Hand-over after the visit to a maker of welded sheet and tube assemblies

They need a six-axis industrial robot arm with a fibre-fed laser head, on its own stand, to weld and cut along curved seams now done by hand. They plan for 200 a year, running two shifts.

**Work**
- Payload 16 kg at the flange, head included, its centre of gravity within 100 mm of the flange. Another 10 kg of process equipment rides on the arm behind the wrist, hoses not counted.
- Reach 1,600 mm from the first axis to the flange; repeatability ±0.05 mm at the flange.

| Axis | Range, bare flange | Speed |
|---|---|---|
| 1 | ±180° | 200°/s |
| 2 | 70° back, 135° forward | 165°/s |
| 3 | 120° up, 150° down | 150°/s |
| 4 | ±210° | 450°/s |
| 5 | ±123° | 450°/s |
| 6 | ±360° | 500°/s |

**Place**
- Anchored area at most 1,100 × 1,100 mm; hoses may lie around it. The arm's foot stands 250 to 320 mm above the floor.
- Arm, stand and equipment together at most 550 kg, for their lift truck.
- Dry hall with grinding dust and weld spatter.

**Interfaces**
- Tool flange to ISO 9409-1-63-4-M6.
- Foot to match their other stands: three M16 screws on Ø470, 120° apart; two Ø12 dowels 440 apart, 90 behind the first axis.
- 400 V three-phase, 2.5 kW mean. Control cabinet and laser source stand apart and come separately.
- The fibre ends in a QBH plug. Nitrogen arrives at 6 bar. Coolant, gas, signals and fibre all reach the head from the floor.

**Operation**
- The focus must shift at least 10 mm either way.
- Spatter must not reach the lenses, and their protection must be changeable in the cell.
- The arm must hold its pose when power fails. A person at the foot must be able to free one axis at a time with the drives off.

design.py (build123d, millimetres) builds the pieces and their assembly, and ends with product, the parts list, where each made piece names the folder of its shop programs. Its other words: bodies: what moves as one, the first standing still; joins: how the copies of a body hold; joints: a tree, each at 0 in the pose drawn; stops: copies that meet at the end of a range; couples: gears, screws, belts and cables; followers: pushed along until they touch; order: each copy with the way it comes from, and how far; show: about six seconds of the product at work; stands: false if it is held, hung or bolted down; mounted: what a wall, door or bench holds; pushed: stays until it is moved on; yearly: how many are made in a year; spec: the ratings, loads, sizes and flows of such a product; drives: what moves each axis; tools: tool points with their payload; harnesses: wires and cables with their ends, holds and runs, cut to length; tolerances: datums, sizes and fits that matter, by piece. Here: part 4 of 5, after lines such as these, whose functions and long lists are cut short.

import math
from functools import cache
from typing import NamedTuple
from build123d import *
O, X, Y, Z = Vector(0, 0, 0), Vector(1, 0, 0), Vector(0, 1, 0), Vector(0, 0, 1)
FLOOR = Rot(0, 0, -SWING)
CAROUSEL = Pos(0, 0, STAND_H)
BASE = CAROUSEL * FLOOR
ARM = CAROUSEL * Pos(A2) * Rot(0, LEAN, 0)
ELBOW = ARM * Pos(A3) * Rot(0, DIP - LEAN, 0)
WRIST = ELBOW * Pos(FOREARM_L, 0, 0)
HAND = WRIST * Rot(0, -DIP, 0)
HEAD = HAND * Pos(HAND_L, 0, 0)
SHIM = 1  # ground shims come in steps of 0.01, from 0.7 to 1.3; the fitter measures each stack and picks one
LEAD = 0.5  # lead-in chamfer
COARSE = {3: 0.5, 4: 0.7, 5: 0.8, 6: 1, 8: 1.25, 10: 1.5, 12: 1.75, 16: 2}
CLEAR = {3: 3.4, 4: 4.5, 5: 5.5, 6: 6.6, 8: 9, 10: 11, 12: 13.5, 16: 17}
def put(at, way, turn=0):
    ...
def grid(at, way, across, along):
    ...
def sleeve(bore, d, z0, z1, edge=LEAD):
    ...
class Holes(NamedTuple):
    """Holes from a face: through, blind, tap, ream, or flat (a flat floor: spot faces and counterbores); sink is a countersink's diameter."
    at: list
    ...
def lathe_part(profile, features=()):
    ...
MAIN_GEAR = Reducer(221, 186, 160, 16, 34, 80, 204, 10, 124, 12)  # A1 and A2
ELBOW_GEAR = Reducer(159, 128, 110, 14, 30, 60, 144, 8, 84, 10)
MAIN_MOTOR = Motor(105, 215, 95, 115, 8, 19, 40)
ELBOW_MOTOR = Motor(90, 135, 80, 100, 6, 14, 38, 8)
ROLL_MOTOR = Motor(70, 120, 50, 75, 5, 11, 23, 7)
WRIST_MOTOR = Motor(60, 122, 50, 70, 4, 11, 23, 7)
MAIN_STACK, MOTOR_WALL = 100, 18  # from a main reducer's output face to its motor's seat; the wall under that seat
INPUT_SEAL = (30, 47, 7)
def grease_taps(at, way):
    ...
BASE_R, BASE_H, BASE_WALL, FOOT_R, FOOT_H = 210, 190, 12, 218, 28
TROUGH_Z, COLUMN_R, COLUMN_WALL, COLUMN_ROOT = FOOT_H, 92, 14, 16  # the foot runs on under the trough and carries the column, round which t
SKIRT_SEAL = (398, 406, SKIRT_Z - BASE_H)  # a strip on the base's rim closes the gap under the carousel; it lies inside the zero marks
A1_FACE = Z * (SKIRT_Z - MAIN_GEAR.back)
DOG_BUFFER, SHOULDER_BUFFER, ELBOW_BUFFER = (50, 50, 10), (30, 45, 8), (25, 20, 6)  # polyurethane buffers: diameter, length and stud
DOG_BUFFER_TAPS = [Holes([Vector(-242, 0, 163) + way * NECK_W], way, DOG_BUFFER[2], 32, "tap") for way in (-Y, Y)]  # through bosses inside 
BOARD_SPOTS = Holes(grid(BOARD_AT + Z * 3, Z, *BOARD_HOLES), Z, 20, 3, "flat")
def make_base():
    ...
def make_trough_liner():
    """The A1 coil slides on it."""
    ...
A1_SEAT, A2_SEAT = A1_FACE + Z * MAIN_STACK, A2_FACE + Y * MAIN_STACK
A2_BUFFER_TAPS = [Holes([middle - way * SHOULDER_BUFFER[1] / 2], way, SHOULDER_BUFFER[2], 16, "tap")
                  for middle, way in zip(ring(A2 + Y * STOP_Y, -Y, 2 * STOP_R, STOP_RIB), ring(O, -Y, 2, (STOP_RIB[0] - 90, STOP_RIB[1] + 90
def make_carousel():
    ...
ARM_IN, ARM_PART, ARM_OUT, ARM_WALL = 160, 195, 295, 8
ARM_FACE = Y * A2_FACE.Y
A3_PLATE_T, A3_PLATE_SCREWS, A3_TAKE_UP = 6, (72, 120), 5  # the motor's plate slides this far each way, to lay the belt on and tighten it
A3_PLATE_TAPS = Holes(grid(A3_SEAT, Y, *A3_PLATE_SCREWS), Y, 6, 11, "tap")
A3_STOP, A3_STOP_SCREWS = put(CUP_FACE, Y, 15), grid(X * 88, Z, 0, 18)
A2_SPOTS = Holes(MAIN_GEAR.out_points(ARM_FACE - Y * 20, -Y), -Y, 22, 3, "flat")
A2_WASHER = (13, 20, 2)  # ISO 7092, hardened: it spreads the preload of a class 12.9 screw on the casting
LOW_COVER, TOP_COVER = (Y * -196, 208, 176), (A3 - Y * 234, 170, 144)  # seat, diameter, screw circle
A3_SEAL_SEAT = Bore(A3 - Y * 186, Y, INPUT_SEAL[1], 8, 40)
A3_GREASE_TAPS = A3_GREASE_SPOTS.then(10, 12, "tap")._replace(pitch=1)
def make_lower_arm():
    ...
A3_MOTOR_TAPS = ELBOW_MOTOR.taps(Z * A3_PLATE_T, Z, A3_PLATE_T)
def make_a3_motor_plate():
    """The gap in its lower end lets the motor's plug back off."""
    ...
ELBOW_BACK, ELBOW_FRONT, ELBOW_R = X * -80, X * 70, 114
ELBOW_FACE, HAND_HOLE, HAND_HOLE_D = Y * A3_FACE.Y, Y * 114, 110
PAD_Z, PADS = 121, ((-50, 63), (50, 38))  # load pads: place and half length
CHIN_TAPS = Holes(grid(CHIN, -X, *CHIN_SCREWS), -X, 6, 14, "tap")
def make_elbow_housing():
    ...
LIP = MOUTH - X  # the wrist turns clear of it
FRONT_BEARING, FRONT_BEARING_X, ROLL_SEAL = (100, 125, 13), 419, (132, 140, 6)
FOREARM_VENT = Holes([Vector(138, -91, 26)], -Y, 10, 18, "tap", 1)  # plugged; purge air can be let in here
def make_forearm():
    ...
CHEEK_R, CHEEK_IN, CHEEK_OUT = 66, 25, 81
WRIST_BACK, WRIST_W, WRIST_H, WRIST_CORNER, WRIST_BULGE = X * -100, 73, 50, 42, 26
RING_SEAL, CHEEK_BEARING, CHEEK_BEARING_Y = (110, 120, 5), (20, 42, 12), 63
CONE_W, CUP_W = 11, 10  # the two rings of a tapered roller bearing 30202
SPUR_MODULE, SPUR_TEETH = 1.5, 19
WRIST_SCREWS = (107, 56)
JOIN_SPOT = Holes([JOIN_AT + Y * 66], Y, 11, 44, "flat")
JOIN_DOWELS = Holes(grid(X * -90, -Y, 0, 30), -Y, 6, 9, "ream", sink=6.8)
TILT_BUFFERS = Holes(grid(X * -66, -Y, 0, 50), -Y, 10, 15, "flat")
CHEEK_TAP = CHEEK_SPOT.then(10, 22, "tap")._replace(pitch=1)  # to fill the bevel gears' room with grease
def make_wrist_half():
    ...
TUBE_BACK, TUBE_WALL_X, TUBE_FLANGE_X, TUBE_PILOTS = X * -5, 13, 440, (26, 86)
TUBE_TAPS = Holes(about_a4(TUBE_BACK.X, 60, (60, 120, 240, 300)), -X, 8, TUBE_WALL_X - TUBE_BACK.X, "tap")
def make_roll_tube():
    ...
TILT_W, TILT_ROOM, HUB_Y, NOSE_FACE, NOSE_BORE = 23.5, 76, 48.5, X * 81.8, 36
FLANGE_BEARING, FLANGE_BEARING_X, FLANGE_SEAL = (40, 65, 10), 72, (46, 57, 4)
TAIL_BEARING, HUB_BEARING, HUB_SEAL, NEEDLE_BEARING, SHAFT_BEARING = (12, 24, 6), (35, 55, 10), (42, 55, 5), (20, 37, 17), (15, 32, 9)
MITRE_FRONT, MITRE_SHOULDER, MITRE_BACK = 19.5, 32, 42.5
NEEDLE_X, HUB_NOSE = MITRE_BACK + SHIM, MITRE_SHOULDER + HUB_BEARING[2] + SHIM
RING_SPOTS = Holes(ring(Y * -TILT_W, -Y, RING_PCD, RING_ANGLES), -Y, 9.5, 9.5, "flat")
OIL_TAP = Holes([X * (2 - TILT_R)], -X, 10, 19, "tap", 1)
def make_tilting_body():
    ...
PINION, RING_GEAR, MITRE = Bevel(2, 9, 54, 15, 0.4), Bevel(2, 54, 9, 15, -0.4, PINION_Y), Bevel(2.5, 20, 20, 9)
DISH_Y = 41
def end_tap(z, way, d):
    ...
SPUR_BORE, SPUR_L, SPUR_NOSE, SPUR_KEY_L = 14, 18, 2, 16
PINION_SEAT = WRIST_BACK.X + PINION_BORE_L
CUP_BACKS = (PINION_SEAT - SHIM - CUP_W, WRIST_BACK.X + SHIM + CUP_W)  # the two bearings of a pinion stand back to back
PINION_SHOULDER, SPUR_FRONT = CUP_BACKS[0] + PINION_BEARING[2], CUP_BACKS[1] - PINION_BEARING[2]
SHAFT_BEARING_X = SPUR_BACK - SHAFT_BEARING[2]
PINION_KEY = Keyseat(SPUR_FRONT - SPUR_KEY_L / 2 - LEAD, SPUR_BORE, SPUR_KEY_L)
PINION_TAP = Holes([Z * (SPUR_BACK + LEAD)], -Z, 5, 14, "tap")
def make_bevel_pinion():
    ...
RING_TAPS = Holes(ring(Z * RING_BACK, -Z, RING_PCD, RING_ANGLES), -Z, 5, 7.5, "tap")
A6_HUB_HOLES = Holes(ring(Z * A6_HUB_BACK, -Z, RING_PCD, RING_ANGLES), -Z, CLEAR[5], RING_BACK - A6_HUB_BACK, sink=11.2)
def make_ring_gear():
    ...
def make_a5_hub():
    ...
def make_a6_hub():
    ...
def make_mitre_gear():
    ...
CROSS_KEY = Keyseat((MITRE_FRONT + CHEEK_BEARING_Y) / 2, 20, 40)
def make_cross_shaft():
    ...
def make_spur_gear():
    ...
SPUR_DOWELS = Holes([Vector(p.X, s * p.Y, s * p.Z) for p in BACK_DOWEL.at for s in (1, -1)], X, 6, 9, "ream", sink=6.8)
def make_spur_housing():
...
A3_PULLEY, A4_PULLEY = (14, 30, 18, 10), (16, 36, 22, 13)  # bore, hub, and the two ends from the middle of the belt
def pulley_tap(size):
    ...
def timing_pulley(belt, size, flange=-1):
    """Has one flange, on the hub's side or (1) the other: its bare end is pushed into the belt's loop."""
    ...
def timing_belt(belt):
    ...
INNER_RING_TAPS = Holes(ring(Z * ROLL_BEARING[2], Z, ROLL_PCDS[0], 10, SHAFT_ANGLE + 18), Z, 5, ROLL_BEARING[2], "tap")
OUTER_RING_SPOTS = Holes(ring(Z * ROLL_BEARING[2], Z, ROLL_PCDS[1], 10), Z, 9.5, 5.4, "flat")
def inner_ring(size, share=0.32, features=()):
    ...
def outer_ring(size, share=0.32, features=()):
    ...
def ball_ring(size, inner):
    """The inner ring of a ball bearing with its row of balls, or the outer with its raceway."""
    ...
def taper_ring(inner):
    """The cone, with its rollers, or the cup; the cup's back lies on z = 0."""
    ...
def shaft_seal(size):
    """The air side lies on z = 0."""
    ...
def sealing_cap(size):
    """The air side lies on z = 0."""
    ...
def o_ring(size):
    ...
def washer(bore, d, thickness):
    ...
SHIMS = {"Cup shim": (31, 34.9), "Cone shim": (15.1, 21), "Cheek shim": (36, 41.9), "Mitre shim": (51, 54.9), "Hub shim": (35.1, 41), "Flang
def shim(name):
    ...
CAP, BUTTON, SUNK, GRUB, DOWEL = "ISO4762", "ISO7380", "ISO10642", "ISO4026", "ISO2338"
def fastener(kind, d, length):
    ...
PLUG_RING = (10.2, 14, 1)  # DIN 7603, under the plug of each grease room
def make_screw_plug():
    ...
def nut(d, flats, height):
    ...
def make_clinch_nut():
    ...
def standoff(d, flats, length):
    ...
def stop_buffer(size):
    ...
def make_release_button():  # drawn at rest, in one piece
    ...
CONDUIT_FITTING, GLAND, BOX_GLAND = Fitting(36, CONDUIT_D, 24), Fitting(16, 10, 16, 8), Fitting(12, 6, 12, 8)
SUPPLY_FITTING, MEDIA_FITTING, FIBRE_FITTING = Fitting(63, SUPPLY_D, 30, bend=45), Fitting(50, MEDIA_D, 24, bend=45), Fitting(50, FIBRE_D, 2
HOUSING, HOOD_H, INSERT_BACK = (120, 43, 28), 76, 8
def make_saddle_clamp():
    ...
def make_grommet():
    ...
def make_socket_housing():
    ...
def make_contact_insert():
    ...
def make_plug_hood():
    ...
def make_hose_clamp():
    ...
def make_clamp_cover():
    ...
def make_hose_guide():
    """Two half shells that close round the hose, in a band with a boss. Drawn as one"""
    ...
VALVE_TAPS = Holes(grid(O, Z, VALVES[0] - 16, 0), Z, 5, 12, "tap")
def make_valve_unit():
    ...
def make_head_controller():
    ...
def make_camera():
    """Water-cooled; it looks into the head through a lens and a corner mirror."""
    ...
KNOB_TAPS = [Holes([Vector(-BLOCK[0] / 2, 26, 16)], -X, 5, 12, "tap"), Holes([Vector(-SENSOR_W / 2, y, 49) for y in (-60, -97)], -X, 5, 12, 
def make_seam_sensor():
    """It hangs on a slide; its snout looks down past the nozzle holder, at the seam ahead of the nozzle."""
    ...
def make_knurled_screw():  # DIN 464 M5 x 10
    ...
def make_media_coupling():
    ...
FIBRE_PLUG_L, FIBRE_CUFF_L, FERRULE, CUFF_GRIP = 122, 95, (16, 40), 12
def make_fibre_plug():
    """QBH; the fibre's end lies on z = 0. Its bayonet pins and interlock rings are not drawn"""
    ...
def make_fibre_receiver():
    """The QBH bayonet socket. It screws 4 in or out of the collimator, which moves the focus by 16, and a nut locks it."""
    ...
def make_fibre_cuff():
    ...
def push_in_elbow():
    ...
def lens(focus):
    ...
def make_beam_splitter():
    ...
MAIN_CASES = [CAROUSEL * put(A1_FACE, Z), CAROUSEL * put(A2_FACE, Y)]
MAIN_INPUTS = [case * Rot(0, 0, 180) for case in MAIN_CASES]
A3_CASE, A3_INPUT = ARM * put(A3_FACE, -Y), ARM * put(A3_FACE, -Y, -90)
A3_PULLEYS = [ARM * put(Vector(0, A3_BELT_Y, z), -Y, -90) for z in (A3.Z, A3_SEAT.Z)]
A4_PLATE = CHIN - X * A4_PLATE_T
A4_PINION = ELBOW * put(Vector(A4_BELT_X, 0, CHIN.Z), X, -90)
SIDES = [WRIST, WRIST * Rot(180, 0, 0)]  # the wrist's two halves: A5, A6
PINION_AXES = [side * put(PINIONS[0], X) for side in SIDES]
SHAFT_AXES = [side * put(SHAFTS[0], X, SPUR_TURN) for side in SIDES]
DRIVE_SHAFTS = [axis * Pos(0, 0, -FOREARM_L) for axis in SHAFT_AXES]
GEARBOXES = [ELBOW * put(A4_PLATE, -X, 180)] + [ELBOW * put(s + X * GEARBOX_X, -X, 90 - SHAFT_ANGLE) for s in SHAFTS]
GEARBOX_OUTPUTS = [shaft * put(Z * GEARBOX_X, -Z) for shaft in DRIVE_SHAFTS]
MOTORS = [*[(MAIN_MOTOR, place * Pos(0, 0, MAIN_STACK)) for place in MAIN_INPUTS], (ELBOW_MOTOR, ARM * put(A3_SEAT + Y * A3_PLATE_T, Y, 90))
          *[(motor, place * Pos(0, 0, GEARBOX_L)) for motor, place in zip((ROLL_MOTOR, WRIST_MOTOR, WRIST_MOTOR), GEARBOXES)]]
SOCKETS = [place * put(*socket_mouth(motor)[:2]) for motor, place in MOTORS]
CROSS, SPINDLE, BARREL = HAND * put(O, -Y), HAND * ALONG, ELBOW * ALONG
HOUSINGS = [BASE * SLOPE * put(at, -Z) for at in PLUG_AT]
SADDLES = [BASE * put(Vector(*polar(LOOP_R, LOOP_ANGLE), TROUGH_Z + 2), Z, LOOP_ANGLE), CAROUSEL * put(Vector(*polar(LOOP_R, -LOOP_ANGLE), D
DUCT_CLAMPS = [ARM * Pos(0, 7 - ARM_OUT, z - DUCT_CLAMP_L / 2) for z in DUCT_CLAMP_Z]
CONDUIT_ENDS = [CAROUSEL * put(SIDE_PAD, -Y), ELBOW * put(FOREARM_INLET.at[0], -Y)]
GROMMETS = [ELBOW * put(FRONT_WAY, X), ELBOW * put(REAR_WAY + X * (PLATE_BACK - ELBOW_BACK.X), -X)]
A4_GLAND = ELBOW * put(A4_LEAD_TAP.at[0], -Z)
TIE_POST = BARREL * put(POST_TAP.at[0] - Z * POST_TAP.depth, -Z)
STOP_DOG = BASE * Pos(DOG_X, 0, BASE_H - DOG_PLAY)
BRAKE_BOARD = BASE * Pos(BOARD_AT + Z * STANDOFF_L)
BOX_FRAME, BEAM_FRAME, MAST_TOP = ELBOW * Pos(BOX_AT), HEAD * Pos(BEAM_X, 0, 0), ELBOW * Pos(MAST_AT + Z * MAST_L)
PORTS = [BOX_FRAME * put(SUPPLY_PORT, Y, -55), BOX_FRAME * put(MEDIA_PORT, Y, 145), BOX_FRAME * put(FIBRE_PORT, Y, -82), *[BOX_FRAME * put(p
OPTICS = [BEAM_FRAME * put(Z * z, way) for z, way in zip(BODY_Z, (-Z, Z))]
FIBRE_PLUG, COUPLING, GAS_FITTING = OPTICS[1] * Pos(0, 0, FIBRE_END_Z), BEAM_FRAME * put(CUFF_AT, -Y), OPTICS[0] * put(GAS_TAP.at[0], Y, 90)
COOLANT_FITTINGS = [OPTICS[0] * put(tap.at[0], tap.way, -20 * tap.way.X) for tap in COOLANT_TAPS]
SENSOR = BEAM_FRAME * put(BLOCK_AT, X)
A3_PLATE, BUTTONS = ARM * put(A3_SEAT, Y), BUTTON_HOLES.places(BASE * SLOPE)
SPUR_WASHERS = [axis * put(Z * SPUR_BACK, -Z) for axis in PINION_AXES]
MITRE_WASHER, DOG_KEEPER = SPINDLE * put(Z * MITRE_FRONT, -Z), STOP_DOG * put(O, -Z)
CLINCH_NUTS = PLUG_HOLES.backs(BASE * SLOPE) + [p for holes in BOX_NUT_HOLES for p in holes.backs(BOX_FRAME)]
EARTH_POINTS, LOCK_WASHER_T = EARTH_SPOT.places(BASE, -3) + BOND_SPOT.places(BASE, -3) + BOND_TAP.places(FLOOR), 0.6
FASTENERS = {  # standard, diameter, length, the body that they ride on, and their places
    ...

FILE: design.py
    "Belt flange screw": (BUTTON, 4, 10, "wrist", PULLEY_TAPS.places(BARREL, BELT_FLANGE_T)),
    "Roll tube screw": (CAP, 8, 25, "wrist", TUBE_TAPS.places(ELBOW, TUBE_BACK.X - PULLEY_WEB)),
    "Motor plate screw": (CAP, 5, 25, "wrist", MOTOR_PLATE_HOLES.places(BARREL)),
    "Wrist gearbox screw": (CAP, 5, 16, "wrist", GEARBOX_SPOTS.places(BARREL, -GEARBOX_SPOTS.depth)),
    "Wrist motor screw": (CAP, 4, 16, "wrist", [p for motor, place in MOTORS[4:] for p in motor.taps(O, Z, 0).places(place, motor.flange)]),
    "Cable drum screw": (CAP, 4, 12, "wrist", REEL_TAPS.places(BARREL, REEL_LUG_T + 0.5)),
    "Wrist screw": (CAP, 6, 50, "wrist", [ELBOW * put(p, -X) for p in grid(X * TUBE_FLANGE_X, X, *WRIST_SCREWS)]),
    "Spur housing dowel": (DOWEL, 6, 16, "wrist", SPUR_DOWELS.places(WRIST, -8)),
    "Cheek dowel": (DOWEL, 6, 16, "wrist", JOIN_DOWELS.places(WRIST, -8)),
    "Cheek screw": (CAP, 6, 35, "wrist", [p for side in SIDES for p in JOIN_SPOT.places(side, -JOIN_SPOT.depth)]),
    **{f"{body} end screw": (BUTTON, 5, 16, body, [place * Pos(0, 0, SPUR_WASHER_T)]) for body, place in zip(("A5 pinion", "A6 pinion"), SPUR_WASHERS)},
    **{f"A{n} collar screw": (CAP, 4, 12, f"A{n} shaft", COLLAR_SPOT.places(place, -COLLAR_SPOT.depth)) for n, place in enumerate(GEARBOX_OUTPUTS, 5)},
    "Ring gear screw": (CAP, 5, 50, "hand", RING_SPOTS.places(HAND, -RING_SPOTS.depth)),
    "A6 ring screw": (SUNK, 5, 12, "cross shaft", A6_HUB_HOLES.places(CROSS)),
    "Clamp ring screw": (SUNK, 4, 12, "hand", CLAMP_HOLES.places(SPINDLE)),
    "Flange end screw": (BUTTON, 8, 25, "flange", [MITRE_WASHER * Pos(0, 0, MITRE_WASHER_T)]),
    "Tool dowel": (DOWEL, 6, 16, "flange", FLANGE_CUTS[1].places(SPINDLE, -5.5)),
    "Tool screw": (CAP, 6, 20, "flange", ADAPTER_SPOTS.places(HEAD, -ADAPTER_SPOTS.depth)),
    "Head dowel": (DOWEL, 6, 16, "flange", ADAPTER_PINS.places(HEAD, -8)),
    "Head screw": (CAP, 6, 40, "flange", BODY_SPOTS.places(BEAM_FRAME, -BODY_SPOTS.depth)),
    "Nozzle holder screw": (CAP, 5, 35, "flange", OPTIC_TAPS[0].places(BEAM_FRAME, 25)),
    "Nozzle holder dowel": (DOWEL, 6, 16, "flange", OPTIC_PINS.places(BEAM_FRAME, -8)),
    "Drawer screw": (CAP, 4, 16, "flange", DRAWER_TAP.places(OPTICS[0], DRAWER_T - RUNNING_GAP)),
    "Collimator screw": (CAP, 5, 20, "flange", OPTIC_TAPS[1].places(BEAM_FRAME, 10)),
    "Splitter set screw": (GRUB, 5, 20, "flange", SPLITTER_TAP.places(BEAM_FRAME)),
    "Sensor screw": (CAP, 5, 16, "flange", BLOCK_TAPS.places(BEAM_FRAME, 8)),
    "Coupling screw": (CAP, 5, 16, "flange", CUFF_TAPS.places(BEAM_FRAME, 8))}


def fitted(name):
    kind, d, length, _, places = FASTENERS[name]
    return copies(fastener(kind, d, length), places)


def copies(piece, places, z=0):
    return [place * Pos(0, 0, z) * piece for place in places]


if __name__ == "__main__":
    pinion_bearings = [axis * put(Z * z, way) for axis in PINION_AXES for z, way in zip(CUP_BACKS, (Z, -Z))]
    cheek_bearings = [side * put(Y * CHEEK_BEARING_Y, Y) for side in SIDES]
    plugged = [(grease_taps(A1_SEAT, Z), CAROUSEL), (grease_taps(A2_SEAT, Y), CAROUSEL), (OIL_TAP, HAND), (A3_GREASE_TAPS, ARM), *[(CHEEK_TAP, side) for side in SIDES]]
    grease_ports = [place for taps, frame in plugged for place in taps.places(frame)]
    small_keys = [axis * put(PINION_KEY.at, X) for axis in PINION_AXES] + [shaft * put(seat_.at, X) for shaft in DRIVE_SHAFTS for seat_ in SHAFT_KEYS]
    assembly = Compound(children=[
        FLOOR * make_floor_plate(),  # Floor plate-1
        FLOOR * Pos(0, 0, STEEL_T) * make_pedestal_foot(),  # Pedestal foot-1
        FLOOR * Pos(0, 0, 2 * STEEL_T) * make_pedestal_tube(),  # Pedestal tube-1
        BASE * Pos(0, 0, -PEDESTAL_TOP_T) * make_pedestal_top(),  # Pedestal top-1
        BASE * make_base(),  # Base-1
        BASE * SLOPE * make_connection_box(),  # Connection box-1
        BASE * Pos(0, 0, BASE_H) * make_stop_lid(),  # Stop lid-1
        STOP_DOG * make_stop_dog(),  # Stop dog-1
        BASE * Pos(DOG_X, 0, BASE_H + LID_T) * make_slot_strip(),  # Slot strip-1
        DOG_KEEPER * make_dog_keeper(),  # Dog keeper-1
        *copies(stop_buffer(DOG_BUFFER), [taps.backs(BASE)[0] for taps in DOG_BUFFER_TAPS]),  # Dog buffer
        BASE * Pos(0, 0, TROUGH_Z) * make_trough_liner(),  # Trough liner-1
        BASE * Pos(0, 0, BASE_H) * washer(*SKIRT_SEAL),  # Skirt seal-1
        *copies(make_release_button(), BUTTONS),  # Release button
        *copies(nut(BUTTON_D, 19, 3), BUTTON_HOLES.backs(BASE * SLOPE)),  # Button nut
        *copies(make_clinch_nut(), CLINCH_NUTS),  # Clinch nut
        *copies(washer(17, 30, 3), FLOOR_TAPS.places(FLOOR, STEEL_T)),  # Pedestal washer
        *copies(washer(5.3, 10, LOCK_WASHER_T), EARTH_POINTS),  # Earth lock washer
        *copies(make_socket_housing(), HOUSINGS),  # Socket housing
        *copies(make_contact_insert(), HOUSINGS),  # Contact insert
        *copies(make_plug_hood(), HOUSINGS, HOUSING[2]),  # Plug hood
        *copies(standoff(3, 5.5, STANDOFF_L), BOARD_SPOTS.places(BASE, -3)),  # Board standoff

        BRAKE_BOARD * make_brake_board(),  # Brake board-1
        *copies(make_saddle_clamp(), SADDLES),  # Saddle clamp
        CAROUSEL * make_carousel(),  # Carousel-1
        MAIN_CASES[0] * reducer_case(MAIN_GEAR, MAIN_O_RING),  # A1 reducer case-1
        MAIN_CASES[1] * reducer_case(MAIN_GEAR, MAIN_O_RING),  # A2 reducer case-1
        BASE * put(A1_FACE, Z) * reducer_output(MAIN_GEAR),  # A1 reducer output-1
        ARM * put(ARM_FACE, Y) * reducer_output(MAIN_GEAR),  # A2 reducer output-1
        MAIN_INPUTS[0] * make_main_reducer_input(),  # A1 reducer input-1
        MAIN_INPUTS[1] * make_main_reducer_input(),  # A2 reducer input-1
        *copies(o_ring(MAIN_O_RING), MAIN_CASES, MAIN_GEAR.back + O_RING_Z),  # Main O-ring
        *copies(shaft_seal(INPUT_SEAL), [case * put(Z * (MAIN_STACK - 5), -Z) for case in MAIN_CASES] + [ARM * put(A3_SEAL_SEAT.at - Y * A3_SEAL_SEAT.depth, Y)]),  # Input seal
        *copies(sealing_cap(OUTPUT_CAP), [*MAIN_CASES, A3_CASE], LEAD),  # Output cap
        *copies(motor_case(MAIN_MOTOR), MAIN_INPUTS, MAIN_STACK),  # Main motor
        *copies(motor_rotor(MAIN_MOTOR), MAIN_INPUTS, MAIN_STACK),  # Main motor rotor
        *copies(make_motor_plug(), SOCKETS[:4]),  # Motor plug
        *copies(make_screw_plug(), [port * Pos(0, 0, PLUG_RING[2]) for port in grease_ports] + FOREARM_VENT.places(ELBOW)),  # Screw plug
        *copies(washer(*PLUG_RING), grease_ports),  # Plug ring
        *copies(stop_buffer(SHOULDER_BUFFER), [taps.places(CAROUSEL)[0] for taps in A2_BUFFER_TAPS]),  # Shoulder buffer
        *copies(CONDUIT_FITTING.part(), CONDUIT_ENDS),  # Conduit fitting
        CAROUSEL * HOLDER * make_hose_bracket(),  # Hose bracket-1
        CAROUSEL * HOSE_CLAMP * make_hose_clamp(),  # Hose clamp-1
        CAROUSEL * HOSE_CLAMP * Pos(0, 0, CLAMP_H - 5) * make_clamp_cover(),  # Hose clamp cover-1
        *copies(nut(8, 13, 6.8), HOSE_CLAMP_HOLES.backs(CAROUSEL * HOLDER)),  # Hose clamp nut
        ARM * make_lower_arm(),  # Lower arm-1
        *copies(washer(*A2_WASHER), A2_SPOTS.places(ARM, -A2_SPOTS.depth)),  # A2 output washer
        ARM * put(LOW_COVER[0], -Y) * make_shoulder_cover(),  # Shoulder cover-1
        ARM * put(TOP_COVER[0], -Y) * make_elbow_cover(),  # Elbow cover-1
        ARM * put(Vector(0, -ARM_OUT, SIGN_Z), -Y) * make_sign(),  # Sign-1
        DUCT_CLAMPS[0] * make_duct_clamp(),  # Duct clamp-1
        DUCT_CLAMPS[1] * make_duct_spout(),  # Duct spout-1
        *copies(lathe_part(sleeve(4, SPOUT_INSERTS.d, -8, 0, 0)), SPOUT_INSERTS.places(DUCT_CLAMPS[1])),  # Spout insert
        A3_CASE * reducer_case(ELBOW_GEAR, ELBOW_O_RING),  # A3 reducer case-1
        ELBOW * put(ELBOW_FACE, -Y) * reducer_output(ELBOW_GEAR),  # A3 reducer output-1
        A3_INPUT * make_elbow_reducer_input(),  # A3 reducer input-1
        A3_CASE * Pos(0, 0, ELBOW_GEAR.back + O_RING_Z) * o_ring(ELBOW_O_RING),  # A3 O-ring-1
        MOTORS[2][1] * motor_case(ELBOW_MOTOR),  # A3 motor-1
        MOTORS[2][1] * motor_rotor(ELBOW_MOTOR),  # A3 motor rotor-1
        A3_PULLEYS[0] * timing_pulley(A3_BELT, A3_PULLEY, 1),  # A3 pulley-1
        A3_PULLEYS[1] * timing_pulley(A3_BELT, A3_PULLEY),  # A3 motor pulley-1
        A3_PULLEYS[0] * timing_belt(A3_BELT),  # A3 belt-1
        A3_PLATE * make_a3_motor_plate(),  # A3 motor plate-1
        *copies(washer(6.4, 12, 0.5), A3_MOTOR_TAPS.places(A3_PLATE, ELBOW_MOTOR.flange)),  # A3 motor washer
        *copies(washer(6.4, 12, 1.6), A3_PLATE_TAPS.places(ARM, A3_PLATE_T)),  # A3 plate washer
        ARM * A3_STOP * make_a3_stop_block(),  # A3 stop block-1
        *copies(stop_buffer(ELBOW_BUFFER), [taps.places(ARM * A3_STOP)[0] for taps in STOP_PAD_TAPS]),  # A3 stop pad
        ELBOW * make_elbow_housing(),  # Elbow housing-1
        ELBOW * put(HAND_HOLE, Y) * make_hand_hole_cover(),  # Hand hole cover-1
        ELBOW * make_forearm(),  # Forearm-1
        *copies(make_grommet(), GROMMETS),  # Grommet
        A4_GLAND * GLAND.part(),  # Cable gland-1
        BARREL * make_bearing_plate(),  # Bearing plate-1
        TIE_POST * standoff(5, 8, 45),  # Tie post-1
        BARREL * Pos(0, 0, ELBOW_BACK.X) * outer_ring(ROLL_BEARING, 0.5, [OUTER_RING_SPOTS, OUTER_RING_SPOTS.then(CLEAR[5], 17)]),  # Roll bearing outer ring-1
        BARREL * Pos(0, 0, ELBOW_BACK.X) * inner_ring(ROLL_BEARING, 0.5, [INNER_RING_TAPS]),  # Roll bearing inner ring-1
        BARREL * make_roll_pulley(),  # Roll pulley-1
        BARREL * Pos(0, 0, TUBE_BACK.X) * make_belt_flange(),  # Belt flange-1
        ELBOW * put(X * A4_BELT_X, X, -90) * timing_belt(A4_BELT),  # A4 belt-1
        A4_PINION * timing_pulley(A4_BELT, A4_PULLEY),  # A4 pulley-1
        ELBOW * put(A4_PLATE, X) * make_a4_motor_plate(),  # A4 motor plate-1
        *copies(washer(6.4, 12, 1.6), CHIN_TAPS.places(ELBOW, A4_PLATE_T)),  # A4 plate washer
        GEARBOXES[0] * gearbox_case(ROLL_MOTOR),  # A4 gearbox-1
        GEARBOXES[0] * make_gearbox_input(),  # A4 gearbox input-1
        ELBOW * put(A4_PLATE, -X, 90) * make_roll_gearbox_output(),  # A4 gearbox output-1
        MOTORS[3][1] * motor_case(ROLL_MOTOR),  # A4 motor-1
        MOTORS[3][1] * motor_rotor(ROLL_MOTOR),  # A4 motor rotor-1
        BARREL * make_motor_plate(),  # Motor plate-1
        *copies(gearbox_case(WRIST_MOTOR), GEARBOXES[1:]),  # Wrist gearbox
        *copies(make_gearbox_input(), GEARBOXES[1:]),  # Wrist gearbox input
        *copies(make_wrist_gearbox_output(), GEARBOX_OUTPUTS),  # Wrist gearbox output
        *copies(motor_case(WRIST_MOTOR), GEARBOXES[1:], GEARBOX_L),  # Wrist motor
        *copies(motor_rotor(WRIST_MOTOR), GEARBOXES[1:], GEARBOX_L),  # Wrist motor rotor
        BARREL * make_cable_drum(),  # Cable drum-1
        *copies(washer(4.3, 9, 0.5), REEL_TAPS.places(BARREL, REEL_LUG_T)),  # Drum washer
        ELBOW * make_rear_cover(),  # Rear cover-1
        ELBOW * make_roll_tube(),  # Roll tube-1
        BARREL * Pos(0, 0, FRONT_BEARING_X) * ball_ring(FRONT_BEARING, False),  # Front bearing outer ring-1
        BARREL * Pos(0, 0, FRONT_BEARING_X) * ball_ring(FRONT_BEARING, True),  # Front bearing inner ring-1
        ELBOW * put(LIP - X * LEAD, -X) * shaft_seal(ROLL_SEAL),  # Roll seal-1
        *copies(make_drive_shaft(), DRIVE_SHAFTS),  # Drive shaft
        WRIST * make_spur_housing(),  # Spur housing-1
        *copies(make_spur_gear(), PINION_AXES + SHAFT_AXES),  # Spur gear
        *copies(washer(5.3, 18, SPUR_WASHER_T), SPUR_WASHERS),  # Spur washer
        *copies(PINION_KEY.key(), small_keys),  # Small key
        *copies(make_bevel_pinion(), PINION_AXES),  # Bevel pinion
        *copies(make_pinion_spacer(), PINION_AXES),  # Pinion spacer
        *copies(make_pinion_sleeve(), PINION_AXES),  # Pinion sleeve
        *copies(taper_ring(False), pinion_bearings),  # Bearing 30202 outer ring
        *copies(taper_ring(True), pinion_bearings),  # Bearing 30202 inner ring
        *copies(shim("Cup shim"), [axis * Pos(0, 0, z) for axis in PINION_AXES for z in (PINION_SEAT - SHIM, WRIST_BACK.X)]),  # Cup shim
        *copies(shim("Cone shim"), PINION_AXES, SPUR_FRONT + CONE_W),  # Cone shim
        *copies(ball_ring(SHAFT_BEARING, False), SHAFT_AXES, SHAFT_BEARING_X),  # Bearing 6002 outer ring
        *copies(ball_ring(SHAFT_BEARING, True), SHAFT_AXES, SHAFT_BEARING_X),  # Bearing 6002 inner ring
        HAND * put(Y * DISH_Y, Y) * outer_ring(TAIL_BEARING),  # Bearing 6901 outer ring-1
        HAND * put(Y * DISH_Y, Y) * inner_ring(TAIL_BEARING),  # Bearing 6901 inner ring-1
        *copies(ball_ring(CHEEK_BEARING, False), cheek_bearings),  # Bearing 7004 outer ring
        *copies(ball_ring(CHEEK_BEARING, True), cheek_bearings),  # Bearing 7004 inner ring
        *copies(shim("Cheek shim"), cheek_bearings, CHEEK_BEARING[2]),  # Cheek shim
        *copies(make_wrist_half(), SIDES),  # Wrist half
        *copies(make_cheek_cap(), [side * put(O, Y) for side in SIDES]),  # Cheek cap
        *copies(shaft_seal(RING_SEAL), [side * put(O, Y) for side in SIDES], CHEEK_IN + LEAD),  # Cheek seal
        *copies(washer(0, TILT_BUFFERS.d, 2 * TILT_BUFFERS.depth), TILT_BUFFERS.places(WRIST, -15)),  # Tilt buffer
        HAND * make_tilting_body(),  # Tilting body-1
        *copies(make_ring_gear(), [HAND * put(O, Y), CROSS]),  # Ring gear
        HAND * put(O, Y) * make_a5_hub(),  # A5 hub-1
        CROSS * make_a6_hub(),  # A6 hub-1
        CROSS * make_cross_shaft(),  # Cross shaft-1
        CROSS * Pos(0, 0, MITRE_SHOULDER) * ball_ring(HUB_BEARING, False),  # Bearing 71907 outer ring-1
        CROSS * Pos(0, 0, MITRE_SHOULDER) * ball_ring(HUB_BEARING, True),  # Bearing 71907 inner ring-1
        CROSS * Pos(0, 0, MITRE_SHOULDER - SHIM) * shim("Mitre shim"),  # Mitre shim-1
        CROSS * Pos(0, 0, HUB_NOSE - SHIM) * shim("Hub shim"),  # Hub shim-1
        CROSS * put(Z * HUB_Y, -Z) * shaft_seal(HUB_SEAL),  # Hub seal-1
        CROSS * put(CROSS_KEY.at, X) * CROSS_KEY.key(),  # Large key-1
        SPINDLE * put(FLANGE_KEY.at, X) * FLANGE_KEY.key(),  # Flange key-1
        SPINDLE * Pos(0, 0, MITRE_BACK) * shim("Flange shim"),  # Flange shim-1
        SPINDLE * Pos(0, 0, NEEDLE_X) * outer_ring(NEEDLE_BEARING, 0.3),  # Needle bearing outer ring-1
        SPINDLE * Pos(0, 0, NEEDLE_X) * inner_ring(NEEDLE_BEARING, 0.3),  # Needle bearing inner ring-1
        *copies(make_mitre_gear(), [CROSS * put(O, -Z), SPINDLE * put(O, -Z)]),  # Mitre gear
        SPINDLE * make_flange_sleeve(),  # Flange sleeve-1
        SPINDLE * Pos(0, 0, FLANGE_BEARING_X) * outer_ring(FLANGE_BEARING),  # Flange bearing outer ring-1
        SPINDLE * Pos(0, 0, FLANGE_BEARING_X) * inner_ring(FLANGE_BEARING),  # Flange bearing inner ring-1
        SPINDLE * make_clamp_ring(),  # Clamp ring-1
        SPINDLE * put(Z * (CLAMP_X + FLANGE_SEAL[2] + 0.3), -Z) * shaft_seal(FLANGE_SEAL),  # Flange seal-1
        SPINDLE * make_tool_flange(),  # Tool flange-1
        MITRE_WASHER * make_mitre_washer(),  # Mitre washer-1
        ELBOW * Pos(0, 0, PAD_Z) * make_shelf(),  # Shelf-1
        BOX_FRAME * make_equipment_box(),  # Equipment box-1
        ELBOW * put(LID_AT, -Z) * make_box_lid(),  # Box lid-1
        BOX_FRAME * Pos(CONTROLLER_AT) * make_head_controller(),  # Head controller-1
        ELBOW * Pos(VALVES_AT) * make_valve_unit(),  # Valve unit-1
        PORTS[0] * SUPPLY_FITTING.part(),  # Supply fitting-1
        PORTS[1] * MEDIA_FITTING.part(),  # Media fitting-1
        PORTS[2] * FIBRE_FITTING.part(),  # Fibre fitting-1
        *copies(BOX_GLAND.part(), PORTS[3:]),  # Box gland
        PORTS[0] * Pos(0, 0, -BOX_T - 8) * nut(63, 70, 8),  # Locknut M63-1
        *copies(nut(50, 60, 7), PORTS[1:3], -BOX_T - 7),  # Locknut M50
        *copies(nut(12, 15, 4), PORTS[3:], -BOX_T - 4),  # Locknut M12
        ELBOW * Pos(MAST_AT) * make_mast(),  # Mast-1
        *copies(nut(MAST_D, 24, 14.8), [ELBOW * Pos(MAST_AT.X, MAST_AT.Y, z) for z in (SHELF_T, -14.8)], PAD_Z),  # Mast nut
        MAST_TOP * make_hose_guide(),  # Hose guide-1
        HEAD * make_head_adapter(),  # Head adapter-1
        BEAM_FRAME * make_head_body(),  # Head body-1
        OPTICS[0] * put(Z * (LENS_T - LENS_SEAT), -Z) * lens(FOCI[0]),  # Focusing lens-1
        OPTICS[1] * put(Z * (LENS_T - LENS_SEAT), -Z) * lens(FOCI[1]),  # Collimating lens-1
        OPTICS[1] * Pos(0, 0, -LENS_SEAT - SPLITTER_L) * make_beam_splitter(),  # Beam splitter-1
        *copies(o_ring(LENS_O_RING), [*[end * Pos(0, 0, -LENS_SPIGOT) for end in OPTICS], OPTICS[0] * Pos(0, 0, DRAWER_T)], -LENS_GAP / 2),  # Lens O-ring
        OPTICS[0] * Pos(0, 0, -LENS_SPIGOT) * washer(25, OPTIC_THREAD, 3),  # Lens ring-1
        OPTICS[0] * make_slide_drawer(),  # Slide drawer-1
        OPTICS[0] * Pos(0, 0, DRAWER_T - SLIDE_SEAT.depth) * washer(0, LENS_D, SLIDE_T),  # Cover slide-1
        OPTICS[1] * make_collimator(),  # Collimator-1
        OPTICS[0] * make_nozzle_holder(),  # Nozzle holder-1
        OPTICS[0] * Pos(0, 0, HOLDER_L) * make_nozzle_carrier(),  # Nozzle carrier-1
        OPTICS[0] * Pos(0, 0, HOLDER_L + CARRIER_L) * make_nozzle(),  # Nozzle-1
        GAS_FITTING * push_in_elbow(),  # Gas fitting-1
        *copies(push_in_elbow(), COOLANT_FITTINGS),  # Coolant fitting
        FIBRE_PLUG * make_fibre_receiver(),  # Fibre receiver-1
        OPTICS[1] * Pos(0, 0, COLLIMATOR_L) * nut(OPTIC_THREAD, 38, 6),  # Focus nut-1
        FIBRE_PLUG * make_fibre_plug(),  # Fibre plug-1
        FIBRE_PLUG * Pos(0, 0, FIBRE_PLUG_L - CUFF_GRIP) * make_fibre_cuff(),  # Fibre cuff-1
        BEAM_FRAME * make_camera(),  # Camera-1
        SENSOR * make_seam_sensor(),  # Seam sensor-1
        *copies(make_knurled_screw(), [place for taps in KNOB_TAPS for place in taps.places(SENSOR)]),  # Knurled screw
        COUPLING * make_media_coupling(),  # Media coupling-1
        *fitted("Pedestal screw"),  # Pedestal screw
        *fitted("Foot dowel"),  # Foot dowel
        *fitted("Foot screw"),  # Foot screw
        *fitted("Socket screw"),  # Socket screw
        *fitted("Connection box screw"),  # Connection box screw
        *fitted("Stop lid screw"),  # Stop lid screw
        *fitted("Board screw"),  # Board screw
        *fitted("Trough saddle screw"),  # Trough saddle screw
        *fitted("Earth screw"),  # Earth screw
        *fitted("Dog screw"),  # Dog screw
        *fitted("A1 output screw"),  # A1 output screw
        *fitted("A1 case screw"),  # A1 case screw
        *fitted("A2 case screw"),  # A2 case screw
        *fitted("Deck saddle screw"),  # Deck saddle screw
        *fitted("Main motor screw"),  # Main motor screw
        *fitted("Bracket screw"),  # Bracket screw
        *fitted("Hose clamp screw"),  # Hose clamp screw
        *fitted("A2 output screw"),  # A2 output screw
        *fitted("A3 case screw"),  # A3 case screw
        *fitted("A3 stop screw"),  # A3 stop screw
        *fitted("A3 motor screw"),  # A3 motor screw
        *fitted("A3 plate screw"),  # A3 plate screw
        *fitted("Cup cover screw"),  # Cup cover screw
        *fitted("Duct screw"),  # Duct screw
        *fitted("A3 input set screw"),  # A3 input set screw
        *fitted("A3 motor set screw"),  # A3 motor set screw
        *fitted("A3 output screw"),  # A3 output screw
        *fitted("Forearm screw"),  # Forearm screw
        *fitted("Bearing plate screw"),  # Bearing plate screw
        *fitted("Outer ring screw"),  # Outer ring screw
        *fitted("A4 gearbox screw"),  # A4 gearbox screw
        *fitted("A4 motor screw"),  # A4 motor screw
        *fitted("A4 plate screw"),  # A4 plate screw
        *fitted("A4 set screw"),  # A4 set screw
        *fitted("Hand hole screw"),  # Hand hole screw
        *fitted("Rear cover screw"),  # Rear cover screw
        *fitted("Shelf screw"),  # Shelf screw
        *fitted("Controller screw"),  # Controller screw
        *fitted("Valve screw"),  # Valve screw
        *fitted("Box lid screw"),  # Box lid screw
        *fitted("Roll pulley screw"),  # Roll pulley screw
        *fitted("Belt flange screw"),  # Belt flange screw
        *fitted("Roll tube screw"),  # Roll tube screw
        *fitted("Motor plate screw"),  # Motor plate screw
        *fitted("Wrist gearbox screw"),  # Wrist gearbox screw
        *fitted("Wrist motor screw"),  # Wrist motor screw
        *fitted("Cable drum screw"),  # Cable drum screw
        *fitted("Wrist screw"),  # Wrist screw
        *fitted("Spur housing dowel"),  # Spur housing dowel
        *fitted("Cheek dowel"),  # Cheek dowel
        *fitted("Cheek screw"),  # Cheek screw
        *fitted("A5 pinion end screw"),  # A5 pinion end screw
        *fitted("A6 pinion end screw"),  # A6 pinion end screw
        *fitted("A5 collar screw"),  # A5 collar screw
        *fitted("A6 collar screw"),  # A6 collar screw
        *fitted("Ring gear screw"),  # Ring gear screw
        *fitted("A6 ring screw"),  # A6 ring screw
        *fitted("Clamp ring screw"),  # Clamp ring screw
        *fitted("Flange end screw"),  # Flange end screw
        *fitted("Tool dowel"),  # Tool dowel
        *fitted("Tool screw"),  # Tool screw
        *fitted("Head dowel"),  # Head dowel
        *fitted("Head screw"),  # Head screw
        *fitted("Nozzle holder screw"),  # Nozzle holder screw
        *fitted("Nozzle holder dowel"),  # Nozzle holder dowel
        *fitted("Drawer screw"),  # Drawer screw
        *fitted("Collimator screw"),  # Collimator screw
        *fitted("Splitter set screw"),  # Splitter set screw
        *fitted("Sensor screw"),  # Sensor screw
        *fitted("Coupling screw"),  # Coupling screw
    ])


# ---------------------------------------------------------------- parts list
def spot(frame, *point):
    return [round(v, 3) for v in (frame * Pos(*point)).position]


def aim(frame, way=Z):
    return [round(v, 6) for v in (frame * Pos(way.normalized())).position - frame.position]


def some(name, *numbers):
    return [f"{name}-{n}" for n in numbers]


def every(name, count):
    return some(name, *range(1, count + 1))


def ones(*names):
    return [f"{name}-1" for name in names]


def rings(name, *numbers):
    return some(f"{name} inner ring", *numbers) + some(f"{name} outer ring", *numbers)


def plugs(*numbers):
    return some("Plug ring", *numbers) + some("Screw plug", *numbers)


def listed(threads):
    return [{**thread, "from": spot(Pos(), thread["from"]), "to": spot(Pos(), thread["to"])} for thread in threads]


def made(material, finish, *names, threads=()):
    return {name: {"folder": name.lower().replace(" ", "_"), "material": material, "finish": finish, **({"threads": listed(threads)} if threads else {})} for name in names}


def bought(name, grams, finish="steel", material="steel", threads=(), **more):
    return {"bought": name, "grams": grams, "finish": finish, "material": material, **({"threads": listed(threads)} if threads else {}), **more}


def thread(d, pitch, length, male=True, at=O, way=Z):
    return Holes([at], way, d, length, pitch=pitch).threads(male)


def servomotor(name, motor, rating, case, rotor):
    mouth, way, d = socket_mouth(motor)
    sold_as = f"AC servomotor 400 V {rating}, with multi-turn absolute encoder and winding thermistor"
    return {name: bought(sold_as, case, BLACK, threads=() if motor is WRIST_MOTOR else thread(d, 1, PLUG_THREAD, True, mouth, way)), f"{name} rotor": bought(sold_as, rotor)}


def bearing(name, sold_as, inner, outer, threads=()):
    return {f"{name} inner ring": bought(sold_as, inner, "ground steel", "bearing steel", threads), f"{name} outer ring": bought(sold_as, outer, "ground steel", "bearing steel")}


def seal(size, grams):
    return bought("rotary shaft seal {} x {} x {}, type A, nbr".format(*size), grams, "black rubber", "rubber")


RED, BLACK, GREY, WHITE, SILVER, PLASTIC = "#e02412 paint", "#18181a paint", "#34363a paint", "#d8d6d6 paint", "aluminium", "black plastic"
CAST, ALUMINIUM, SHEET, MILD, GEAR_STEEL, SHAFT_STEEL = "aluminium A356", "aluminium 6061-T6", "aluminium 5052-H32", "mild steel S235", "case-hardening steel 16MnCr5", "alloy steel 42CrMo4"
MAIN_RATIOS, ELBOW_RATIO, ROLL_RATIO, WRIST_RATIO = (121, 140), 164, 20, 7  # A1 turns too fast for A2's ratio
A3_REDUCER = f"cycloidal reducer {ELBOW_RATIO}:1, 412 N m, with main bearings"
A4_GEARBOX = f"precision planetary gearbox size 60, {ROLL_RATIO}:1, 3 arcmin, tapered roller output for 3.2 kN"
WRIST_GEARBOX = f"precision planetary gearbox size 60, {WRIST_RATIO}:1, 2 arcmin, hollow output with clamping collar"
BEVEL_SET = f"precision bevel gear set {PINION.teeth}:{RING_GEAR.teeth}, module {PINION.module}, case-hardened, ground and lapped as a pair"
SOCKET, FIBRE_END, HOSE_CLAMP_SET = "heavy-duty connector set size 24 B: bulkhead housing with locking clips, inserts and hood", "QBH fibre connector set: plug, and bayonet receiver with interlock contacts", "conduit clamp NW56 in two shells, with cover plate"
DRY_SCREWS = ("Earth screw", "Duct screw", "Cable drum screw")  # locked by their washers, or by the plastic that they go into
PIECES = {
    **made("cast iron", RED, "Base"), **made(CAST, RED, "Carousel", "Lower arm", "Elbow housing", "Forearm"), **made(CAST, SILVER, "Roll tube", "Wrist half", "Tilting body"),
    **made(MILD, GREY, "Floor plate", "Pedestal foot", "Pedestal tube", "Pedestal top"), **made(SHAFT_STEEL, RED, "Stop lid"), **made(MILD, "zinc steel", "Dog keeper", "A3 motor plate"), **made(MILD, BLACK, "Hose bracket"),
    **made("steel DC01", BLACK, "Connection box"), **made("stainless steel 304", "stainless steel", "Slot strip", "Belt flange"),
    **made(SHEET, RED, "Shoulder cover", "Elbow cover", "Hand hole cover"), **made(SHEET, WHITE, "Equipment box", "Box lid"), **made(ALUMINIUM, BLACK, "Shelf"),
    **made("FR4", "green plastic", "Brake board"), **made("acrylic", "white plastic", "Sign"), **made("acetal (POM)", "white plastic", "Trough liner"),
    **made(CAST, BLACK, "Rear cover", "Cable drum"), **made("PA12", PLASTIC, "Duct spout"), **made("acetal (POM)", PLASTIC, "Duct clamp"),
    **made(ALUMINIUM, SILVER, "Bearing plate", "Roll pulley", "Motor plate", "A4 motor plate", "Spur housing", "Pinion spacer", "Cheek cap", "Head adapter", "Head body", "Slide drawer"),
    **made(ALUMINIUM, SILVER, "Collimator", threads=thread(OPTIC_THREAD, 1, RECEIVER_THREAD_L, False, Z * COLLIMATOR_L)),
    "Bevel pinion": bought(BEVEL_SET, 112, "ground steel", GEAR_STEEL, PINION_TAP.threads()), "Ring gear": bought(BEVEL_SET, 410, "ground steel", GEAR_STEEL, RING_TAPS.threads()),
    "Mitre gear": bought(f"precision mitre gear, module {MITRE.module}, {MITRE.teeth} teeth, bore 20 with keyway, case-hardened, ground and lapped as a pair", 164, "ground steel", GEAR_STEEL),
    "Spur gear": bought(f"precision spur gear, module {SPUR_MODULE}, {SPUR_TEETH} teeth, bore {SPUR_BORE} with keyway, case-hardened and ground", 53, "ground steel", GEAR_STEEL),
    **made(SHAFT_STEEL, "steel", "Stop dog", "A3 stop block", "Drive shaft", "Cross shaft", "Pinion sleeve", "Flange sleeve", "Clamp ring", "Tool flange", "A5 hub", "A6 hub", "Mitre washer"),
    **made(SHAFT_STEEL, "blackened steel", "Mast"),
    **made(ALUMINIUM, BLACK, "Nozzle holder", threads=thread(*CARRIER_THREAD[:2], 14, False, Z * HOLDER_L)), **made("copper", "nickel", "Nozzle", threads=thread(*NOZZLE_THREAD[:2], 6, at=Z * -3)),
    **made(ALUMINIUM, SILVER, "Nozzle carrier", threads=thread(*CARRIER_THREAD[:2], 9, at=Z * -3) + thread(*NOZZLE_THREAD[:2], 10, False, Z * CARRIER_L)),
    **servomotor("Main motor", MAIN_MOTOR, "2.8 kW 8 N m 4500 rpm, brake 24 V 12 N m", 7400, 2600), **servomotor("A3 motor", ELBOW_MOTOR, "1 kW 2.4 N m 4500 rpm, brake 24 V 4.5 N m", 3100, 1000),
    **servomotor("A4 motor", ROLL_MOTOR, "0.6 kW 1.5 N m 4500 rpm, brake 24 V 2 N m", 1700, 550), **servomotor("Wrist motor", WRIST_MOTOR, "0.5 kW 1.5 N m 4500 rpm, brake 24 V 2 N m", 1400, 420),
    **{f"A{n} reducer {part}": bought(f"cycloidal reducer {ratio}:1, 1225 N m, with main bearings", grams, threads=taps)
       for n, ratio in enumerate(MAIN_RATIOS, 1) for part, grams, taps in (("case", 3900, ()), ("output", 9800, output_taps(MAIN_GEAR).threads()), ("input", 210, ()))},
    "A3 reducer case": bought(A3_REDUCER, 1650), "A3 reducer output": bought(A3_REDUCER, 3500, threads=output_taps(ELBOW_GEAR).threads()), "A3 reducer input": bought(A3_REDUCER, 420),
    "A4 gearbox": bought(A4_GEARBOX, 760, threads=GEARBOX_TAPS.threads() + ROLL_MOTOR.taps(Z * GEARBOX_L, Z, 12).threads()), "A4 gearbox input": bought(A4_GEARBOX, 100), "A4 gearbox output": bought(A4_GEARBOX, 250),
    "Wrist gearbox": bought(WRIST_GEARBOX, 660, threads=GEARBOX_TAPS.threads() + WRIST_MOTOR.taps(Z * GEARBOX_L, Z, 12).threads()), "Wrist gearbox input": bought(WRIST_GEARBOX, 100),

    "Wrist gearbox output": bought(WRIST_GEARBOX, 140, threads=COLLAR_TAP.threads()),
    **{name: bought(f"timing pulley HTD 5M, 30 teeth, 15 wide, bore 14 with keyway, one flange {side} the hub", 90, SILVER, SILVER, pulley_tap(A3_PULLEY).threads())
       for name, side in (("A3 pulley", "opposite"), ("A3 motor pulley", "at"))},
    "A4 pulley": bought("timing pulley 8M-GT, 22 teeth, 21 wide, bore 16 with keyway, one flange at the hub", 420, threads=pulley_tap(A4_PULLEY).threads()),
    "A3 belt": bought("timing belt HTD 5M, 890 long, 15 wide", 50, "black rubber", "rubber", flexible=True),
    "A4 belt": bought("timing belt 8M-GT, polyurethane with carbon cords, 640 long, 21 wide", 63, "black rubber", "rubber", flexible=True),
    **bearing("Roll bearing", "crossed roller bearing RU124, 80 x 165 x 22, static 50.9 kN", 1121, 1479, INNER_RING_TAPS.threads()),
    **bearing("Front bearing", "ball bearing 61820, 100 x 125 x 13, static 18.3 kN", 170, 137), **bearing("Flange bearing", "crossed roller bearing RB4010, 40 x 65 x 10, static 10.6 kN", 43, 117),
    **bearing("Bearing 30202", "tapered roller bearing 30202, 15 x 35 x 11.75, static 14.6 kN", 32, 22), **bearing("Bearing 7004", "angular contact ball bearing 7004, 25 degrees, 20 x 42 x 12, static 6.1 kN", 33, 35),
    **bearing("Bearing 71907", "angular contact ball bearing 71907, 25 degrees, 35 x 55 x 10, static 7.7 kN", 39, 36), **bearing("Needle bearing", "needle roller bearing NA4904, 20 x 37 x 17, static 25.5 kN", 23, 52),
    **bearing("Bearing 6002", "ball bearing 6002-2RS, sealed, 15 x 32 x 9, static 2.85 kN", 15, 15), **{f"Bearing 6901 {side} ring": {"bought": "BEARING 6901"} for side in ("inner", "outer")},
    "Input seal": seal(INPUT_SEAL, 16), "Hub seal": seal(HUB_SEAL, 8), "Output cap": bought("sealing cap {} x {}, nbr on a steel cup".format(*OUTPUT_CAP), 7, "black rubber", "rubber"),
    "Roll seal": seal(ROLL_SEAL, 16), "Cheek seal": seal(RING_SEAL, 14), "Flange seal": seal(FLANGE_SEAL, 6),  # slim sections, ordered to size
    "Main O-ring": {"bought": "ORING {}x{}".format(*MAIN_O_RING)}, "A3 O-ring": {"bought": "ORING {}x{}".format(*ELBOW_O_RING)}, "Lens O-ring": {"bought": "ORING {}x{}".format(*LENS_O_RING)},
    **{name: bought(f"parallel key DIN6885 A {keyseat.width} x {keyseat.width} x {keyseat.length}, 42CrMo4", grams)
       for name, keyseat, grams in (("Small key", PINION_KEY, 2.9), ("Large key", CROSS_KEY, 10.9), ("Flange key", FLANGE_KEY, 5.9))},
    **{name: bought(f"shim ring {bore} x {d} x {SHIM}, hardened and ground, graded", round((d**2 - bore**2) / 162, 1)) for name, (bore, d) in SHIMS.items()},
    "Spur washer": bought("thick washer 5.3 x 18 x 3, hardened", 5.5), "Earth lock washer": bought("toothed lock washer DIN6797 M5, 5.3 x 10 x 0.6", 0.25),
    "A2 output washer": bought("hardened washer ISO7092 M12, {} x {} x {}, 300 HV".format(*A2_WASHER), 2.8),
    "Pedestal washer": {"bought": "ISO7089 M16"}, "A3 motor washer": {"bought": "DIN137 M6"}, **{f"A{n} plate washer": {"bought": "ISO7089 M6"} for n in (3, 4)}, "Drum washer": {"bought": "DIN137 M4"},
    "Mast nut": {"bought": "ISO4032 M16"}, "Hose clamp nut": {"bought": "ISO4032 M8"}, "Clinch nut": {"bought": "CLINCH M4"}, "Spout insert": {"bought": "INSERT M4x8"},
    "Screw plug": bought("screw plug DIN908 M10x1, steel, hexagon socket 5", 7.3, "zinc steel", threads=thread(10, 1, 8)),
    "Plug ring": bought("flat sealing ring DIN 7603 10 x 14 x 1, aluminium, for M10", 0.2, SILVER, SILVER),
    **{name: bought("polyurethane stop buffer {} x {} with one stud M{}, 95 Shore A".format(*size), grams, "black rubber", "rubber", thread(size[2], COARSE[size[2]], 1.5 * size[2]))
       for name, size, grams in (("Dog buffer", DOG_BUFFER, 165), ("Shoulder buffer", SHOULDER_BUFFER, 54), ("A3 stop pad", ELBOW_BUFFER, 21))},
    "Release button": bought("panel push button 16 mm, flush, momentary, IP67, 36 V 5 A, with leads", 14, "stainless steel", "stainless steel", thread(BUTTON_D, 1, 14)),
    "Button nut": bought("panel nut M16 x 1", 3, "nickel", "brass", thread(BUTTON_D, 1, 3, False, Z * 3)), "Tilt buffer": bought("polyurethane buffer rod 10 x 30", 3, "black rubber", "rubber"),
    "Board standoff": bought("brass standoff M3 x 10, male-female", 2.2, "brass", "brass", thread(3, 0.5, 6) + end_tap(STANDOFF_L, Z, 3).threads()),
    "Tie post": bought("brass standoff M5 x 45, male-female", 20, "brass", "brass", thread(5, 0.8, 10)),
    "Socket housing": bought(SOCKET, 150, "grey paint", SILVER), "Contact insert": bought(SOCKET, 130, "grey plastic", "PC"), "Plug hood": bought(SOCKET, 480, "grey paint", SILVER),
    "Motor plug": bought("hybrid motor plug M23, 9 poles: 630 V power with leading earth, brake, and a screened data pair", 110, "nickel", "brass", thread(23, 1, PLUG_THREAD, False)),
    "Skirt seal": bought("self-adhesive flocked EPDM foam strip 4 x 2.5, 1263 long", 6, "black rubber", "rubber"),
    "Grommet": bought("slit rubber cable bush 22 x 16", 4, "black rubber", "rubber"), "Saddle clamp": bought("two-hole hinged cable clamp 24 mm", 7, PLASTIC, "PA6"), "Cable gland": bought("cable gland M16 for 10 mm", 28, "nickel", "brass", GLAND.threads()),
    "Conduit fitting": bought("conduit fitting NW29, straight", 35, PLASTIC, "PA6", CONDUIT_FITTING.threads()), "Supply fitting": bought("conduit fitting NW56, 45 degrees", 160, PLASTIC, "PA6", SUPPLY_FITTING.threads()),
    "Media fitting": bought("conduit fitting NW40, 45 degrees", 85, PLASTIC, "PA6", MEDIA_FITTING.threads()), "Fibre fitting": bought("conduit fitting NW40, 90 degrees", 120, PLASTIC, "PA6", FIBRE_FITTING.threads()),
    "Box gland": bought("cable gland M12 for 6 mm", 28, "nickel", "brass", BOX_GLAND.threads()),
    **{f"Locknut M{d}": bought(f"gland locknut M{d} x 1.5, brass", grams, "nickel", "brass", thread(d, 1.5, h, False, Z * h)) for d, h, grams in ((63, 8, 75), (50, 7, 66), (12, 4, 3))},
    "Hose clamp": bought(HOSE_CLAMP_SET, 280, PLASTIC, "PP"), "Hose clamp cover": bought(HOSE_CLAMP_SET, 140, "zinc steel"),
    "Hose guide": bought("conduit holder NW40 in two shells, with an M16 boss", 650, "#56575a plastic", "PA6", thread(MAST_D, COARSE[MAST_D], MAST_THREADS[1], False)),
    "Valve unit": bought("valve terminal, 8 valves, 24 V 8 W", 620, BLACK, SILVER, VALVE_TAPS.threads()),
    "Head controller": bought("laser head controller 24 V 20 W", 900, "grey paint", SILVER), "Beam splitter": bought("dichroic beam splitter, 45 degrees, in a cell 30 x 75", 45, BLACK, SILVER),
    "Collimating lens": bought("fused silica lens 30 mm, f 75", 9, "clear", "glass"), "Focusing lens": bought("fused silica lens 30 mm, f 150", 8, "clear", "glass"),
    "Camera": bought("process camera 24 V 3 W, water-cooled, with its angled lens tube", 480, "#27509a paint", SILVER, thread(24, 1, 7, True, CAMERA_TAP.at[0], Y)),
    "Seam sensor": bought("seam sensor 24 V 5 W on its slide", 700, BLACK, SILVER, [one for taps in KNOB_TAPS for one in taps.threads()]),
    "Knurled screw": bought("knurled thumb screw DIN464 M5 x 10", 12, "stainless steel", "stainless steel", thread(5, 0.8, 10)),
    "Media coupling": bought("multi-coupling for coolant, gas and signals, with conduit cuff", 600, BLACK, SILVER),
    **{name: bought("push-in fitting M10x1 with sealing ring, 6 mm tube, swivel elbow, 10 bar", 22, "nickel", "brass", thread(10, 1, 7)) for name in ("Gas fitting", "Coolant fitting")},
    "Cover slide": bought("fused silica protective window 30 x 4", 6.2, "clear", "glass"), "Lens ring": bought("lens retaining ring M32 x 1", 2.5, BLACK, SILVER, thread(OPTIC_THREAD, 1, 3, at=Z * 3)),
    "Fibre plug": bought(FIBRE_END, 280, "stainless steel"), "Fibre receiver": bought(FIBRE_END, 260, "stainless steel", threads=thread(OPTIC_THREAD, 1, 28, at=Z * -12)),
    "Focus nut": bought("locknut M32 x 1, brass", 22, "nickel", "brass", thread(OPTIC_THREAD, 1, 6, False, Z * 6)), "Fibre cuff": bought("hinged conduit cuff NW40, with a clamp for 26 mm", 200, PLASTIC, "PA6"),
    **{name: {"bought": f"{kind} {'M' * (kind != DOWEL)}{d}x{length}" + " thread lock" * (kind != DOWEL and name not in DRY_SCREWS)} for name, (kind, d, length, _, _) in FASTENERS.items()}}

# ---------------------------------------------------------------- what moves as one
BODIES = {
    "base": ["Floor plate-1"],
    "stop dog": ones("Stop dog", "Slot strip", "Dog keeper"),
    "carousel": [*ones("Carousel", "A1 reducer case", "A2 reducer case", "Conduit fitting", "Hose bracket", "Hose clamp", "Hose clamp cover"), "Saddle clamp-2", *plugs(1, 2, 3, 4),
                 *[copy for name in ("Main O-ring", "Input seal", "Main motor", "Motor plug", "Shoulder buffer", "Hose clamp nut") for copy in some(name, 1, 2)]],
    **{f"A{n} rotor": [f"Main motor rotor-{n}", f"A{n} reducer input-1"] for n in (1, 2)},
    "lower arm": [*ones("Lower arm", "Shoulder cover", "Elbow cover", "Sign", "A3 reducer case", "A3 O-ring", "A3 motor", "A3 motor plate", "A3 belt", "A3 stop block"), "A2 reducer output-1", "Motor plug-3", "Input seal-3", "Output cap-2",
                  *ones("Duct clamp", "Duct spout"), *every("Spout insert", 4), *some("A3 stop pad", 1, 2), *plugs(6, 7), *every("A3 motor washer", 4), *every("A3 plate washer", 4), *every("A2 output washer", 9)],
    "A3 input": ones("A3 reducer input", "A3 pulley"), "A3 rotor": ones("A3 motor rotor", "A3 motor pulley"),
    "elbow": [*ones("Elbow housing", "A3 reducer output", "Hand hole cover", "Forearm", "Cable gland", "Bearing plate", "Tie post", "Roll bearing outer ring", "A4 belt", "A4 motor plate", "A4 gearbox", "A4 motor",
                    "Rear cover", "Front bearing outer ring", "Roll seal", "Shelf", "Equipment box", "Box lid", "Head controller", "Valve unit", "Supply fitting", "Media fitting", "Fibre fitting",
                    "Locknut M63", "Mast", "Hose guide"), "Conduit fitting-2", "Motor plug-4", "Screw plug-10", "Output cap-3", *every("A4 plate washer", 4), *every("Box gland", 3), *every("Locknut M12", 3),
              *some("Clinch nut", 13, 14, 15, 16), *[copy for name in ("Grommet", "Locknut M50", "Mast nut") for copy in some(name, 1, 2)]],
    "A4 pinion": ones("A4 gearbox output", "A4 pulley"), "A4 rotor": ones("A4 motor rotor", "A4 gearbox input"),
    "wrist": [*ones("Roll tube", "Roll pulley", "Belt flange", "Roll bearing inner ring", "Motor plate", "Cable drum", "Front bearing inner ring", "Spur housing"), *plugs(8, 9),
              *[copy for name in ("Bearing 30202 outer ring", "Cup shim", "Drum washer") for copy in every(name, 4)],
              *[copy for name in ("Wrist gearbox", "Wrist motor", "Wrist half", "Cheek cap", "Cheek seal", "Cheek shim", "Tilt buffer", "Pinion spacer", "Bearing 6002 outer ring", "Bearing 7004 outer ring")
                for copy in some(name, 1, 2)]],
    **{f"A{n + 4} rotor": [f"Wrist motor rotor-{n}", f"Wrist gearbox input-{n}"] for n in (1, 2)},
    **{f"A{n + 4} shaft": [f"Drive shaft-{n}", f"Wrist gearbox output-{n}", f"Spur gear-{n + 2}", f"Bearing 6002 inner ring-{n}", *some("Small key", 2 * n + 1, 2 * n + 2)] for n in (1, 2)},
    **{f"A{n + 4} pinion": [*[f"{name}-{n}" for name in ("Bevel pinion", "Pinion sleeve", "Cone shim", "Spur gear", "Spur washer", "Small key")], *some("Bearing 30202 inner ring", 2 * n - 1, 2 * n)] for n in (1, 2)},
    "cross shaft": [*ones("Cross shaft", "A6 hub", "Hub shim", "Mitre gear", "Large key", "Bearing 71907 inner ring", "Bearing 6901 inner ring"), "Ring gear-2", "Bearing 7004 inner ring-2"],
    "hand": [*ones("Tilting body", "A5 hub", "Ring gear", "Bearing 7004 inner ring", "Flange bearing outer ring", "Needle bearing outer ring", "Clamp ring", "Flange seal", "Hub seal", "Mitre shim",
                   "Bearing 71907 outer ring", "Bearing 6901 outer ring"), *plugs(5)],
